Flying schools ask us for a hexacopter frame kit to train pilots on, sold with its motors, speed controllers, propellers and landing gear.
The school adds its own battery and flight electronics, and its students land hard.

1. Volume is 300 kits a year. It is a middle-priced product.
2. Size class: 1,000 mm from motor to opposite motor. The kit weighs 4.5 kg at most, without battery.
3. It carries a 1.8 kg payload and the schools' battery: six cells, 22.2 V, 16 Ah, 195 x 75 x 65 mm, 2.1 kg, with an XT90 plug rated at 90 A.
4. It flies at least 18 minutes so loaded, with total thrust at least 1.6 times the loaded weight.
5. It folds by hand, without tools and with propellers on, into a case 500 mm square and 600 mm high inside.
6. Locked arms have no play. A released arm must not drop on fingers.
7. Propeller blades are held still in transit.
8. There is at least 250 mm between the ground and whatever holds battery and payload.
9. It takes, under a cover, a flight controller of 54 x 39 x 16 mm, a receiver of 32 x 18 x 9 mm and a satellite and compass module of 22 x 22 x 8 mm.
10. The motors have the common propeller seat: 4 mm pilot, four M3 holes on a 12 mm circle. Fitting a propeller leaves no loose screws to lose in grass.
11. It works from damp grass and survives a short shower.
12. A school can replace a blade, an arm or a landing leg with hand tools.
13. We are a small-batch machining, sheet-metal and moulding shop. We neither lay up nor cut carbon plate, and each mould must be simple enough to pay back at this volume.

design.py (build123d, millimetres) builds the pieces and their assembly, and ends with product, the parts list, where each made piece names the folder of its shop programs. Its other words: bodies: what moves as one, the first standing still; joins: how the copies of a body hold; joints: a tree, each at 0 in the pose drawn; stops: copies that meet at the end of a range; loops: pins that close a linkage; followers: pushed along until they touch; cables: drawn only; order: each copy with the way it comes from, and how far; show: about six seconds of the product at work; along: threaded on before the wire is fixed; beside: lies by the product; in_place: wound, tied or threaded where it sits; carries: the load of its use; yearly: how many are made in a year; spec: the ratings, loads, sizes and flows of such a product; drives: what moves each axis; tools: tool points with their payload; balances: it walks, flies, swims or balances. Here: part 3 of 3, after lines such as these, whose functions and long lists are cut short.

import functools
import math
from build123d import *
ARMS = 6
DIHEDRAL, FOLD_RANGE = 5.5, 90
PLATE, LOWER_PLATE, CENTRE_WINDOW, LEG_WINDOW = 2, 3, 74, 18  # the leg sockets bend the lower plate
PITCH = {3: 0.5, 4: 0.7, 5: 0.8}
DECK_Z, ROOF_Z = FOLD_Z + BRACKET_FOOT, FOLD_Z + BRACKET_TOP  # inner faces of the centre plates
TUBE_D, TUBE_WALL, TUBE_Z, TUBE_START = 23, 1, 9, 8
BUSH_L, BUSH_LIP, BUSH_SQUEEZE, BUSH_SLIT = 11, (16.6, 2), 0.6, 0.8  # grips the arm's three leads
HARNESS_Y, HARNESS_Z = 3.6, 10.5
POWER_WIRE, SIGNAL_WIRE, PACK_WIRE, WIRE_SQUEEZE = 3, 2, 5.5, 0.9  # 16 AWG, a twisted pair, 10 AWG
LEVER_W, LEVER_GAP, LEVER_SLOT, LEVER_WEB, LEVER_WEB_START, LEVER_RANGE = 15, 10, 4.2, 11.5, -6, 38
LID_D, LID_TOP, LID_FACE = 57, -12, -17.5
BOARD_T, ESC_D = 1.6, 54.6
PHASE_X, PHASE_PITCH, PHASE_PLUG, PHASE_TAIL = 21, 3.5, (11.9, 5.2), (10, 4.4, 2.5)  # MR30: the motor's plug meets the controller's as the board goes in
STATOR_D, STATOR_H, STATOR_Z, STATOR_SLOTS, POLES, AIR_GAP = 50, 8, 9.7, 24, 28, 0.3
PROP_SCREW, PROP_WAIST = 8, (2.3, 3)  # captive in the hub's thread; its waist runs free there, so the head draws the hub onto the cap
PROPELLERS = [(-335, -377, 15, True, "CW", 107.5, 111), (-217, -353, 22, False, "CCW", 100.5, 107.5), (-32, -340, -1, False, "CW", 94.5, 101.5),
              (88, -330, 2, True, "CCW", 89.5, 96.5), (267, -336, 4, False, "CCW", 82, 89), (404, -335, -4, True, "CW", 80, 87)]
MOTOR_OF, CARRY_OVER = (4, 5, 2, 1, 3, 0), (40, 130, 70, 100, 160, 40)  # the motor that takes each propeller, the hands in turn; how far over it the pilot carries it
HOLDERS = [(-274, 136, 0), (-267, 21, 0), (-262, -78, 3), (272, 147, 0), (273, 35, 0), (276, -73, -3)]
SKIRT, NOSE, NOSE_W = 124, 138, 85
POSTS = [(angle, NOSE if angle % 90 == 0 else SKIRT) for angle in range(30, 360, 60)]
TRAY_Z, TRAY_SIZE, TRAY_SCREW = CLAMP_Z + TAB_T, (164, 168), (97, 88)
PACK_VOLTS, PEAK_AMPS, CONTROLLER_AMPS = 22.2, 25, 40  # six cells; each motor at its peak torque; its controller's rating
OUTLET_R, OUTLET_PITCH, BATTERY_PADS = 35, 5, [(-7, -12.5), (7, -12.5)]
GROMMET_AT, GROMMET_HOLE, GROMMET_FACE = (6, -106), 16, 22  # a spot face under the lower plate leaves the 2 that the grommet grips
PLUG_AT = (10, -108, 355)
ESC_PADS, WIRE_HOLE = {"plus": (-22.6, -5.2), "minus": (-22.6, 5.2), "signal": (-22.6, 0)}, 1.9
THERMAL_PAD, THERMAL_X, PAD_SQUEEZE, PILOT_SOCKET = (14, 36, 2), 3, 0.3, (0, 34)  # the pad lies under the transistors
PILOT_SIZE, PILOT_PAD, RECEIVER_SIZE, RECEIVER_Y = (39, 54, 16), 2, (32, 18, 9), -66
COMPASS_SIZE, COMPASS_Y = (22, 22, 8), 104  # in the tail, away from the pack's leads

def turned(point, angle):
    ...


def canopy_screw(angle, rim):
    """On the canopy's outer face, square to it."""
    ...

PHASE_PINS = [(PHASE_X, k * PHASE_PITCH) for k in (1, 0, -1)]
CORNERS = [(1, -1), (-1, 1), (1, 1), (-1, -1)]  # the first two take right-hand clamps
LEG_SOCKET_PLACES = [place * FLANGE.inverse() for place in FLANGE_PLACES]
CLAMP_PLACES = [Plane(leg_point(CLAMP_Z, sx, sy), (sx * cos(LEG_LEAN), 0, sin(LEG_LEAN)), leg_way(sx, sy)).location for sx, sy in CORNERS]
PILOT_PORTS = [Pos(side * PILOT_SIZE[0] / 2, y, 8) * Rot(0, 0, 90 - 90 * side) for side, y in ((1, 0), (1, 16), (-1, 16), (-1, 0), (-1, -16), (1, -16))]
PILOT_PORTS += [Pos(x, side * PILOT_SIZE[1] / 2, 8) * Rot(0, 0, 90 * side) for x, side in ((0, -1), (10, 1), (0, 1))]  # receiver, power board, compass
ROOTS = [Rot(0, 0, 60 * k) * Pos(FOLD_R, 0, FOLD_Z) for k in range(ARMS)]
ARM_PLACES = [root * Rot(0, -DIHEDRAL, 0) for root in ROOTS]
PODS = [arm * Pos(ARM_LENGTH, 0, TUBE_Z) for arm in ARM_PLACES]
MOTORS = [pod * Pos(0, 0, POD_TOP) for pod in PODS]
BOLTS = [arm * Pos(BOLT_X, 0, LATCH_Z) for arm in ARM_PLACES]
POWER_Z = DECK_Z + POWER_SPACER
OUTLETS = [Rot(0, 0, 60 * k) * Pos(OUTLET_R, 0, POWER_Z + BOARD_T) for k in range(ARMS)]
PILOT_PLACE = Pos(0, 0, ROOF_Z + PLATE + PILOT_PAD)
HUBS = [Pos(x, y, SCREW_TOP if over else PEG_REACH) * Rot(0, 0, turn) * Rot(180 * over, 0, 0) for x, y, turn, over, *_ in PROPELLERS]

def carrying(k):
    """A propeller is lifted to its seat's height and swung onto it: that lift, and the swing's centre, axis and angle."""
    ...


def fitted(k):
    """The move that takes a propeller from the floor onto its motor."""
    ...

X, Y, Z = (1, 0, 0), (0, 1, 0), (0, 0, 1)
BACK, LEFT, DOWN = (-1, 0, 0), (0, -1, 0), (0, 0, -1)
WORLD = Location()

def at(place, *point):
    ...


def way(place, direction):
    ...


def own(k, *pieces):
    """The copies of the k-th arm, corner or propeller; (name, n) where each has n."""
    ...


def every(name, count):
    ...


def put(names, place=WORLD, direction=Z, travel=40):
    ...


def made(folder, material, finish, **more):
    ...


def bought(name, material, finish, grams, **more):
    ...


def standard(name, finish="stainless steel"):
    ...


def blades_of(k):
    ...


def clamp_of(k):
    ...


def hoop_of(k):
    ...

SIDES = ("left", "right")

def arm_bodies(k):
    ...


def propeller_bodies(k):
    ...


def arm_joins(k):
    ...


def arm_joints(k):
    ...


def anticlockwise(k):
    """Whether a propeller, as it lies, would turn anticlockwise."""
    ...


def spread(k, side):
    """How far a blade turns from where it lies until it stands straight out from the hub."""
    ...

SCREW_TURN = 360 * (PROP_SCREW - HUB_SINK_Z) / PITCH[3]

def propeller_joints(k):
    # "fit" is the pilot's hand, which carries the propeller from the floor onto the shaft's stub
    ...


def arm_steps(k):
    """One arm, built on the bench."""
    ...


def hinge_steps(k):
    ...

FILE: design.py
def hoop_steps(side):
    hoop, steps = hoop_of(side), []
    for k in (k for k in range(4) if hoop_of(k) == hoop):
        clamp, socket, hand = CLAMP_PLACES[k], LEG_SOCKET_PLACES[k], CORNERS[k][0] * CORNERS[k][1]
        steps += [{"put": own(k, "Skid pad"), "along": hoop}, put(clamp_of(k), clamp, Z, 170), put(own(k, "Tray insert"), travel=10),
                  put(own(k, "Clamp screw"), clamp, (0, hand, 0), 20), put(own(k, "Clamp nut"), clamp, (0, -hand, 0), 10), put(own(k, "Leg socket"), socket, Z, 30)]
    return {"group": f"hoop {side + 1}", "steps": [{"put": [hoop]}, *steps]}


def propeller_steps(k):
    hub, washers = HUBS[k], own(k, ("Blade washer", 4))
    blades = blades_of(k)[::1 if anticlockwise(k) else -1]
    layers = [own(k, ("Hub peg", 2)), own(k, ("Propeller screw", 2)), washers[:2], *blades, own(k, ("Blade ring", 2)), washers[2:], own(k, "Hub plate"), own(k, ("Cone washer", 2)), own(k, ("Blade screw", 2))]
    return [{"group": f"propeller {k + 1}", "steps": [{"put": own(k, "Propeller hub")}, *[put(layer, hub, Z, 20) for layer in layers]]}, put(f"@propeller {k + 1}")]


def cable(d, colour, *stations):
    return {"d": d, "finish": f"{colour} rubber", "through": [[body, at(place, *point), way(place, direction)] for body, place, point, direction in stations]}


def arm_cables(k):
    """Between the plates each lead lies in a loop, which pays out the 19 that folding takes."""
    arm, root, pod, body, board = ARM_PLACES[k], ROOTS[k], PODS[k], f"arm {k + 1}", LID_TOP + BOARD_T
    hinge = lambda y: [("frame", root, (-23, y, HARNESS_Z), X), *[(body, arm, (x, y, HARNESS_Z), X) for x in (TUBE_START - BUSH_L, TUBE_START + BUSH_LIP[1], 60)]]
    landing = lambda x, y: [(body, pod, (x - 9.5, y, board + 9.5), X), (body, pod, (x, y, board), DOWN)]
    runs = []
    for colour, side, pad in (("red", -1, "plus"), ("black", 1, "minus")):  # the pair loops together, so that its fields cancel
        runs.append(cable(POWER_WIRE, colour, ("frame", OUTLETS[k], (22, 2.5 * side, 2.6), X), ("frame", OUTLETS[k], (46, 26 + side, 7 + 1.5 * side), X), *hinge(HARNESS_Y * side), *landing(*ESC_PADS[pad])))
    port = PILOT_PLACE * PILOT_PORTS[k]
    runs.append(cable(SIGNAL_WIRE, "white", ("frame", port, (2, 0, 0), X), ("frame", root, (-62, 0, 29.5), (1, 0, -1.5)), ("frame", root, (-57, 0, 8), (1, 0, -6)), ("frame", root, (-45, 0, -3.5), X), *hinge(0),
                      *landing(*ESC_PADS["signal"])))
    for x, y in PHASE_PINS:
        start, end = Vector(x, y, PHASE_TAIL[2]), Vector(*turned((x, 0), 360 / STATOR_SLOTS * y / PHASE_PITCH), STATOR_Z - 2.5)
        runs.append(cable(2, "black", *[(body, MOTORS[k], point, tuple(end - start)) for point in (start, end)]))
    return runs


def battery_lead(colour, pad, side):
    x, y, top, bend = GROMMET_AT[0] + side * PACK_WIRE / 2, GROMMET_AT[1], POWER_Z + BOARD_T, 18
    return cable(PACK_WIRE, colour, ("frame", WORLD, (*pad, top), Z), ("frame", WORLD, (x - GROMMET_AT[0], pad[1] - bend, top + bend), LEFT), ("frame", WORLD, (x, y + bend, top + bend), LEFT),
                 ("frame", WORLD, (x, y, top), DOWN), ("frame", WORLD, (x, y, DECK_Z - 12), DOWN), ("frame", Pos(PLUG_AT), (5 * side, 0, 34), DOWN))


def all_arms(joint, value):
    return {f"{joint} {k + 1}": value for k in range(ARMS)}


def lifted(share):
    return {f"fit {k + 1}.slide": carrying(k)[0] + share * CARRY_OVER[k] for k in range(ARMS)}


def swung():
    return {f"fit {k + 1}.turn": carrying(k)[3] for k in range(ARMS)}


def rotors(turns):
    """So many turns, each its propeller's way, from where the folded blades lie along the arm."""
    angles = {}
    for k, motor in enumerate(MOTOR_OF):
        x, y, _ = way(MOTORS[motor].inverse() * fitted(k), turned((1, 0), sum(PROPELLERS[k][5:]) / 2))
        angles[f"rotor {motor + 1}"] = round(math.degrees(math.atan2(y, -x))) + 360 * turns * (1 if PROPELLERS[k][4] == "CCW" else -1)
    return angles


def blades_spread(share):
    return {f"{name} blade {k + 1}": share * spread(k, side) for k in range(ARMS) for side, name in enumerate(SIDES)}


BLACK_ALLOY, NYLON, ALLOY = "black anodised", "PA6-GF30", "aluminium 6061-T6"
MOTOR_KIT = "frameless outrunner motor kit 5008, 24 slots, 28 poles, 335 KV, 25 A"
RIVET = "blind rivet 3.2 x 6, dome, aluminium, grip 1.5 to 3.5"
PLUNGER = "spring plunger with ball, smooth, 4 x 5, stroke 0.9, 6 to 12 N"
SIX = range(ARMS)

product = {
    "name": "Folding training hexacopter",
    "yearly": 300,
    "pieces": {
        "Lower plate": made("lower_plate", ALLOY, BLACK_ALLOY),
        "Upper plate": made("upper_plate", ALLOY, BLACK_ALLOY),
        "Canopy": made("canopy", "ASA", "white plastic"),
        "Canopy post": made("canopy_post", ALLOY, BLACK_ALLOY),
        "Hinge bracket": made("hinge_bracket", ALLOY, BLACK_ALLOY),
        "Catch": made("catch", "stainless steel 420", "stainless steel"),
        "Harness bush": made("harness_bush", "silicone", "black rubber"),
        "Fold pin": made("fold_pin", "stainless steel 303", "stainless steel"),
        "Arm socket": made("arm_socket", ALLOY, BLACK_ALLOY),
        "Lever": made("lever", ALLOY, BLACK_ALLOY),
        "Link": made("link", "stainless steel 304", "stainless steel"),
        "Motor pod": made("motor_pod", NYLON, "#232427 plastic"),
        "Pod lid": made("pod_lid", ALLOY, BLACK_ALLOY),
        "Speed controller": made("speed_controller", "FR4", "green"),
        "Motor base": made("motor_base", ALLOY, "aluminium"),
        "CW cap": made("motor_cap_cw", ALLOY, "aluminium"),
        "CCW cap": made("motor_cap_ccw", ALLOY, "aluminium"),
        "Rotor ring": made("rotor_ring", "mild steel S235", "black paint"),
        "Motor shaft": made("motor_shaft", "stainless steel 420", "stainless steel"),
        "Leg socket": made("leg_socket", NYLON, "#232427 plastic"),
        "Landing hoop": made("landing_hoop", "aluminium 6063-T6", BLACK_ALLOY),
        "Skid pad": made("skid_pad", "rubber EPDM", "black rubber"),
        "Right tray clamp": made("tray_clamp_right", NYLON, "#232427 plastic"),
        "Left tray clamp": made("tray_clamp_left", NYLON, "#232427 plastic"),
        "Battery tray": made("battery_tray", ALLOY, BLACK_ALLOY),
        "Power board": made("power_board", "FR4", "green"),
        "Propeller hub": made("propeller_hub", ALLOY, "aluminium"),
        "Hub plate": made("hub_plate", ALLOY, "aluminium"),
        "CW blade": made("blade_cw", NYLON, "#37383b plastic"),
        "CCW blade": made("blade_ccw", NYLON, "#37383b plastic"),
        "Blade holder": made("blade_holder", "foam", "#2e2f31 foam"),
        "Arm tube": bought("carbon-fibre tube 23 x 21 x 338, 3K twill", "carbon-fibre epoxy", "#1f2022 plastic", 36),
        "Stator": bought(MOTOR_KIT, "laminated silicon steel", "steel", 52),
        "Windings": bought(MOTOR_KIT, "copper", "copper", 28),
        "Magnets": bought(MOTOR_KIT, "neodymium", "nickel", 19),
        "Bearing outer ring": standard("BEARING 695"),
        "Bearing inner ring": standard("BEARING 695"),
        "Wave washer": bought("wave spring washer for bearing 624, 12.6 x 10 x 0.2, 15 N", "spring steel", "steel", 0.072, flexible=True),
        "Thermal pad": bought("thermal gap pad, self-adhesive, 14 x 36 x 2, 6 W/mK", "silicone", "grey rubber", 2.6),
        "Phase header": bought("MR30PB three-pole board header, 30 A", "nylon and gilt brass", "yellow plastic", 1.2),
        "Phase plug": bought("MR30 three-pole cable plug, 30 A", "nylon and gilt brass", "yellow plastic", 1.2),
        "Outlet": bought("XT30PW-F board socket, 30 A", "nylon and gilt brass", "yellow plastic", 1.5),
        "Arm plug": bought("XT30U-M cable plug, 30 A", "nylon and gilt brass", "yellow plastic", 1),
        "Battery plug": bought("XT90H-M cable plug, 90 A", "nylon and gilt brass", "#f2c230 plastic", 9),
        "Grommet": bought("rubber grommet for a 16 mm hole, 16 x 12, 2 mm panel", "rubber", "black rubber", 1.4, flexible=True),
        "Lead tie": bought("cable tie 3.6 x 140, nylon, 180 N", "pa66", "black plastic", 0.7, flexible=True),
        "Flight controller": bought("flight controller module 5 V 2 W, with gyroscopes, accelerometers, barometer and buzzer", "ABS and FR4", "dark grey plastic", 40),  # the buyer's choice, like the receiver
        "Damping pad": bought("double-sided foam mounting pad 35 x 50 x 2", "foam", "grey foam", 1),
        "Receiver": bought("2.4 GHz control receiver 5 V 0.3 W, S.BUS", "ABS and FR4", "black plastic", 6),
        "Compass": bought("GNSS receiver and compass module 5 V 0.3 W, 22 x 22 x 8", "ABS and FR4", "black plastic", 10),
        "Signal plug": bought("JST GH latching plug", "nylon", "white plastic", 0.2),
        "Front strap": bought("battery strap 20 x 400, webbing with two buckles", "fabric", "black fabric", 12, flexible=True),
        "Rear strap": bought("battery strap 20 x 450, webbing with buckle", "fabric", "black fabric", 12, flexible=True),
        "Tube rivet": bought(RIVET, "aluminium AlMg3.5", "aluminium", 0.16, set=True),
        "Rivet mandrel": bought(RIVET, "mild steel", "zinc steel", 0.18),
        "Fold washer": bought("polyurethane rubber washer 6.2 x 10 x 1.5, 90 Shore A", "polyurethane rubber", "black rubber", 0.09),
        "Catch spring": bought("disc spring DIN 2093 A, 10 x 5.2 x 0.5, 325 N", "spring steel 51CrV4", "blackened steel", 0.22, flexible=True),
        "Detent": bought(PLUNGER, "stainless steel", "blackened steel", 0.25),
        "Detent ball": bought(PLUNGER, "hardened stainless steel", "stainless steel", 0.11),
        "Blade ring": standard("ORING 6x1.5", "black rubber"),
        "Propeller screw": bought("captive screw M3 x 8, ISO 7380 head, thread 5 long", "alloy steel 10.9", "blackened steel", 0.55,
                                  threads=[{"male": True, "d": 3, "pitch": PITCH[3], "from": [0, 0, -PROP_WAIST[1]], "to": [0, 0, -PROP_SCREW]}]),
        "Blade washer": bought("ptfe thrust washer 6 x 12 x 0.5", "PTFE", "white plastic", 0.1),
        "Cone washer": bought("aluminium cone washer M3, 10 x 2", "aluminium", "aluminium", 0.3),
        "Limiter": bought("compression limiter M3 x 3, split, outside 5", "steel", "zinc steel", 0.27),
        "Board spacer": bought("round spacer M3 x 5, bore 3.2, outside 6, nylon", "nylon", "white plastic", 0.1),
        "Lever pivot": standard("ISO2338 5x6"),
        "Hub peg": standard("ISO2338 2x16"),
        "Latch bolt": bought("hardened dowel pin 4 m6 x 22, stainless C1, ISO 8734", "hardened stainless steel, 50 HRC", "stainless steel", 2.2),
        **{name: standard("ISO7089 M3") for name in ("Shaft washer", "Motor washer", "Flange washer")},
        "Tray insert": standard("INSERT M3x4", "brass"),
        "Lid screw": standard("TAPPING 2.9x13"),
        "Catch screw": standard("ISO7380 M5x14"),
        "Fold screw": standard("ISO7380 M4x8"),
        "Nose screw": standard("ISO7380 M3x6", "blackened steel"),
        **{name: standard("ISO7380 M3x6") for name in ("Canopy screw", "Shaft screw")},
        **{name: standard("ISO7380 M3x8") for name in ("Lower screw", "Upper screw", "Motor screw")},
        "Blade screw": standard("ISO7380 M3x10"),
        "Flange screw": standard("ISO7380 M3x12"),
        "Board screw": standard("ISO7380 M3x16"),
        "Leg screw": standard("ISO7380 M3x30", "blackened steel"),
        "Tray screw": standard("ISO4762 M3x6"),
        **{name: standard("ISO4762 M3x14") for name in ("Pinch screw", "Clamp screw")},
        "Link screw": standard("ISO4762 M3x20", "zinc steel"),  # class 10.9: it takes a hand's full pull on the open lever
        **{name: standard("ISO10511 M3") for name in ("Link nut", "Flange nut", "Clamp nut", "Board nut")},
        **{name: standard("ISO10511 M3", "blackened steel") for name in ("Pinch nut", "Leg nut")},
    },
    "bodies": {"frame": ["Lower plate-1"], **{name: body for k in SIX for name, body in (arm_bodies(k) | propeller_bodies(k)).items()}},
    "joins": [*[join for k in SIX for join in arm_joins(k)],
              *[join for k in range(4) for join in ([clamp_of(k), hoop_of(k), "clamp"], [*own(k, "Skid pad"), hoop_of(k), "press"])],
              *[[*own(k, "Tray insert"), clamp_of(k), "press"] for k in range(4)],  # knurled, and melted in
              *[[peg, *own(k, "Propeller hub"), "press"] for k in SIX for peg in own(k, ("Hub peg", 2))],
              *[[plug, "Flight controller-1", "press"] for plug in every("Signal plug", len(PILOT_PORTS))],  # latched
              ["Front strap-1", "Battery tray-1", "tie"], ["Rear strap-1", "Battery tray-1", "tie"],  # threaded through a slot and buckled
              ["Damping pad-1", "Upper plate-1", "glue"], ["Flight controller-1", "Damping pad-1", "glue"], ["Receiver-1", "Upper plate-1", "glue"], ["Compass-1", "Upper plate-1", "glue"]],  # foam tape
    "joints": [joint for k in SIX for joint in arm_joints(k) + propeller_joints(k)],
    "loops": [{"between": [f"arm {k + 1}", f"link {k + 1}"], "type": "slot", "at": at(BOLTS[k]), "axis": way(BOLTS[k], Y), "along": way(BOLTS[k], X)} for k in SIX],
    "followers": [{"joint": f"{name} ball {k + 1}", "between": [ball, *own(k, "Arm socket")], "toward": -1} for k in SIX for name, ball in zip(SIDES, own(k, ("Detent ball", 2)))],
    "stops": [stop for k in SIX for stop in ({"joint": f"fold {k + 1}", "at": 0, "between": own(k, "Arm socket", "Hinge bracket")},
                                             {"joint": f"fold {k + 1}", "at": FOLD_RANGE, "between": own(k, "Arm socket", "Hinge bracket")},
                                             {"joint": f"latch {k + 1}", "at": 0, "between": own(k, "Lever", "Latch bolt")},
                                             {"joint": f"latch {k + 1}", "at": LEVER_RANGE, "between": own(k, "Latch bolt", "Arm socket")})],
    "drives": [{"joint": f"rotor {k + 1}", "by": own(k, "Stator", "Magnets"), "rated": 0.35, "peak": 0.7, "speed": 36000, "brake": False} for k in SIX],  # 0.0285 N m an ampere
    "tools": [{"on": "Battery tray-1", "at": [0, 0, TRAY_Z], "payload_kg": 1.8}],
    "balances": True,
    "beside": every("Blade holder", len(HOLDERS)),
    # Pack rail: the pilot's six-cell lithium polymer pack, 22.2 V, through the XT90 plug and two 10 AWG leads to the power board: 41 A in hover at 8.5 kg. Pulling the plug cuts everything.
    # Each motor: from its own 30 A fuse and XT30 outlet, by two 16 AWG leads through bracket, bush and tube to the 40 A controller in its pod, then by the MR30 plug to the windings.
    #   Hover is 14 N at 3,500 rpm and 0.32 N m. The controller's own shunt holds the windings to 25 A, which is 0.7 N m and 30 N at 5,200 rpm; a stall or a hot bridge shuts it off.
    #   It is also set to draw at most 15 A from the pack, a sixth of what the XT90 plug bears, which stops steady thrust at 23.5 N.
    # 5 V rail: 2 A from the power board's fused converter, by one lead to the flight controller, which feeds receiver and compass. The same lead brings the pack's voltage and current.
    # Each controller takes its throttle from the flight controller by a twisted pair. There is no brake or encoder; the radio's disarm switch and failsafe stop the motors.
    "cables": [*[run for k in SIX for run in arm_cables(k)], battery_lead("black", BATTERY_PADS[0], -1), battery_lead("red", BATTERY_PADS[1], 1),
               cable(2.5, "black", ("frame", WORLD, (*PILOT_SOCKET, POWER_Z + BOARD_T + 4.2), Z), ("frame", WORLD, (10, 44, POWER_Z + 17), (1, 1, 1)), ("frame", WORLD, (18, 54, ROOF_Z + 1), Z),
                     ("frame", WORLD, (12, 43, ROOF_Z + 12), (-1, -3, 0)), ("frame", PILOT_PLACE * PILOT_PORTS[7], (2, 0, 0), BACK)),
               cable(2.5, "black", ("frame", PILOT_PLACE * PILOT_PORTS[8], (2, 0, 0), X), ("frame", WORLD, (0, COMPASS_Y - COMPASS_SIZE[1] / 2, ROOF_Z + PLATE + 4), Y)),
               cable(2, "black", ("frame", PILOT_PLACE * PILOT_PORTS[6], (2, 0, 0), X), ("frame", WORLD, (0, RECEIVER_Y + RECEIVER_SIZE[0] / 2, ROOF_Z + PLATE + 5), LEFT))],

    # Every screw that goes into a tapped hole takes thread lock; the rivets are set wet in epoxy.
    "order": [*[step for k in SIX for step in arm_steps(k)], hoop_steps(0), hoop_steps(1),
              {"group": "power board", "steps": [{"put": ["Power board-1"]}, put(every("Outlet", ARMS))]},
              {"put": ["Lower plate-1"]}, put("Grommet-1"), put(every("Hinge bracket", ARMS), travel=50), put(every("Canopy post", ARMS), travel=50), put(every("Lower screw", 5 * ARMS), direction=DOWN),
              put(every("Catch", ARMS)), *[put(every("Catch spring", 4 * ARMS)[k::4]) for k in range(4)], put(every("Catch screw", ARMS)),
              put(every("Board screw", 4), direction=DOWN), put(every("Board spacer", 4)), put("@power board"), put(every("Board nut", 4)),
              put("@hoop 1", direction=DOWN), put("@hoop 2", direction=DOWN), *[put(every(name, 16), direction=DOWN, travel=14) for name in ("Flange washer", "Flange screw")], put(every("Flange nut", 16)),
              *[step for k, socket in enumerate(LEG_SOCKET_PLACES) for step in (put(own(k, "Leg screw"), socket, LEFT, 35), put(own(k, "Leg nut"), socket, Y, 10))],
              put("Battery tray-1", direction=LEFT, travel=220), put(every("Tray screw", 4), travel=10),
              {"put": ["Front strap-1", "Rear strap-1"], "in_place": "threaded"}, put("Battery plug-1", direction=LEFT), {"put": ["Lead tie-1"], "in_place": "tied"},
              *[step for k in SIX for step in hinge_steps(k)],
              put("Upper plate-1"), put(every("Upper screw", 3 * ARMS)), put("Damping pad-1"), put("Flight controller-1"), put("Receiver-1"), put("Compass-1"),
              *[put(plug, port, X, 8) for plug, port in zip(every("Signal plug", len(PILOT_PORTS)), PILOT_PORTS)],
              put("Canopy-1", travel=90),
              *[put(screw, canopy_screw(*post), Z, 12) for name, rim, count in (("Canopy screw", SKIRT, 4), ("Nose screw", NOSE, 2))
                for screw, post in zip(every(name, count), [post for post in POSTS if post[1] == rim])],
              *[step for k in SIX for step in propeller_steps(k)], put(every("Blade holder", len(HOLDERS)))],
    "show": [{"move": lifted(1), "seconds": 0.6},
             {"move": swung(), "seconds": 0.7},
             {"move": lifted(0), "seconds": 0.3},
             {"move": all_arms("left screw", SCREW_TURN) | all_arms("right screw", SCREW_TURN), "seconds": 0.4},
             {"move": rotors(0) | all_arms("latch", LEVER_RANGE), "seconds": 0.4},
             {"move": all_arms("fold", FOLD_RANGE), "seconds": 0.8},
             {"move": all_arms("fold", 0), "seconds": 0.8},
             {"move": all_arms("latch", 0) | blades_spread(1), "seconds": 0.5},
             {"move": rotors(4), "seconds": 2, "steady": True}],
    "carries": [{"on": ["Battery tray-1"], "newtons": 38}],  # a 16 Ah pack and the payload
    "spec": {"grams": 4400,
             "volts": PACK_VOLTS, "mates": [["CW cap-1", "PCD 12"]],
             "loads": [{"on": "Motor base-1", "newtons": 30, "way": way(MOTORS[0], Z)}, {"joint": "fold 1", "newton_metres": 16}]},  # full thrust, and what a locked arm holds
}
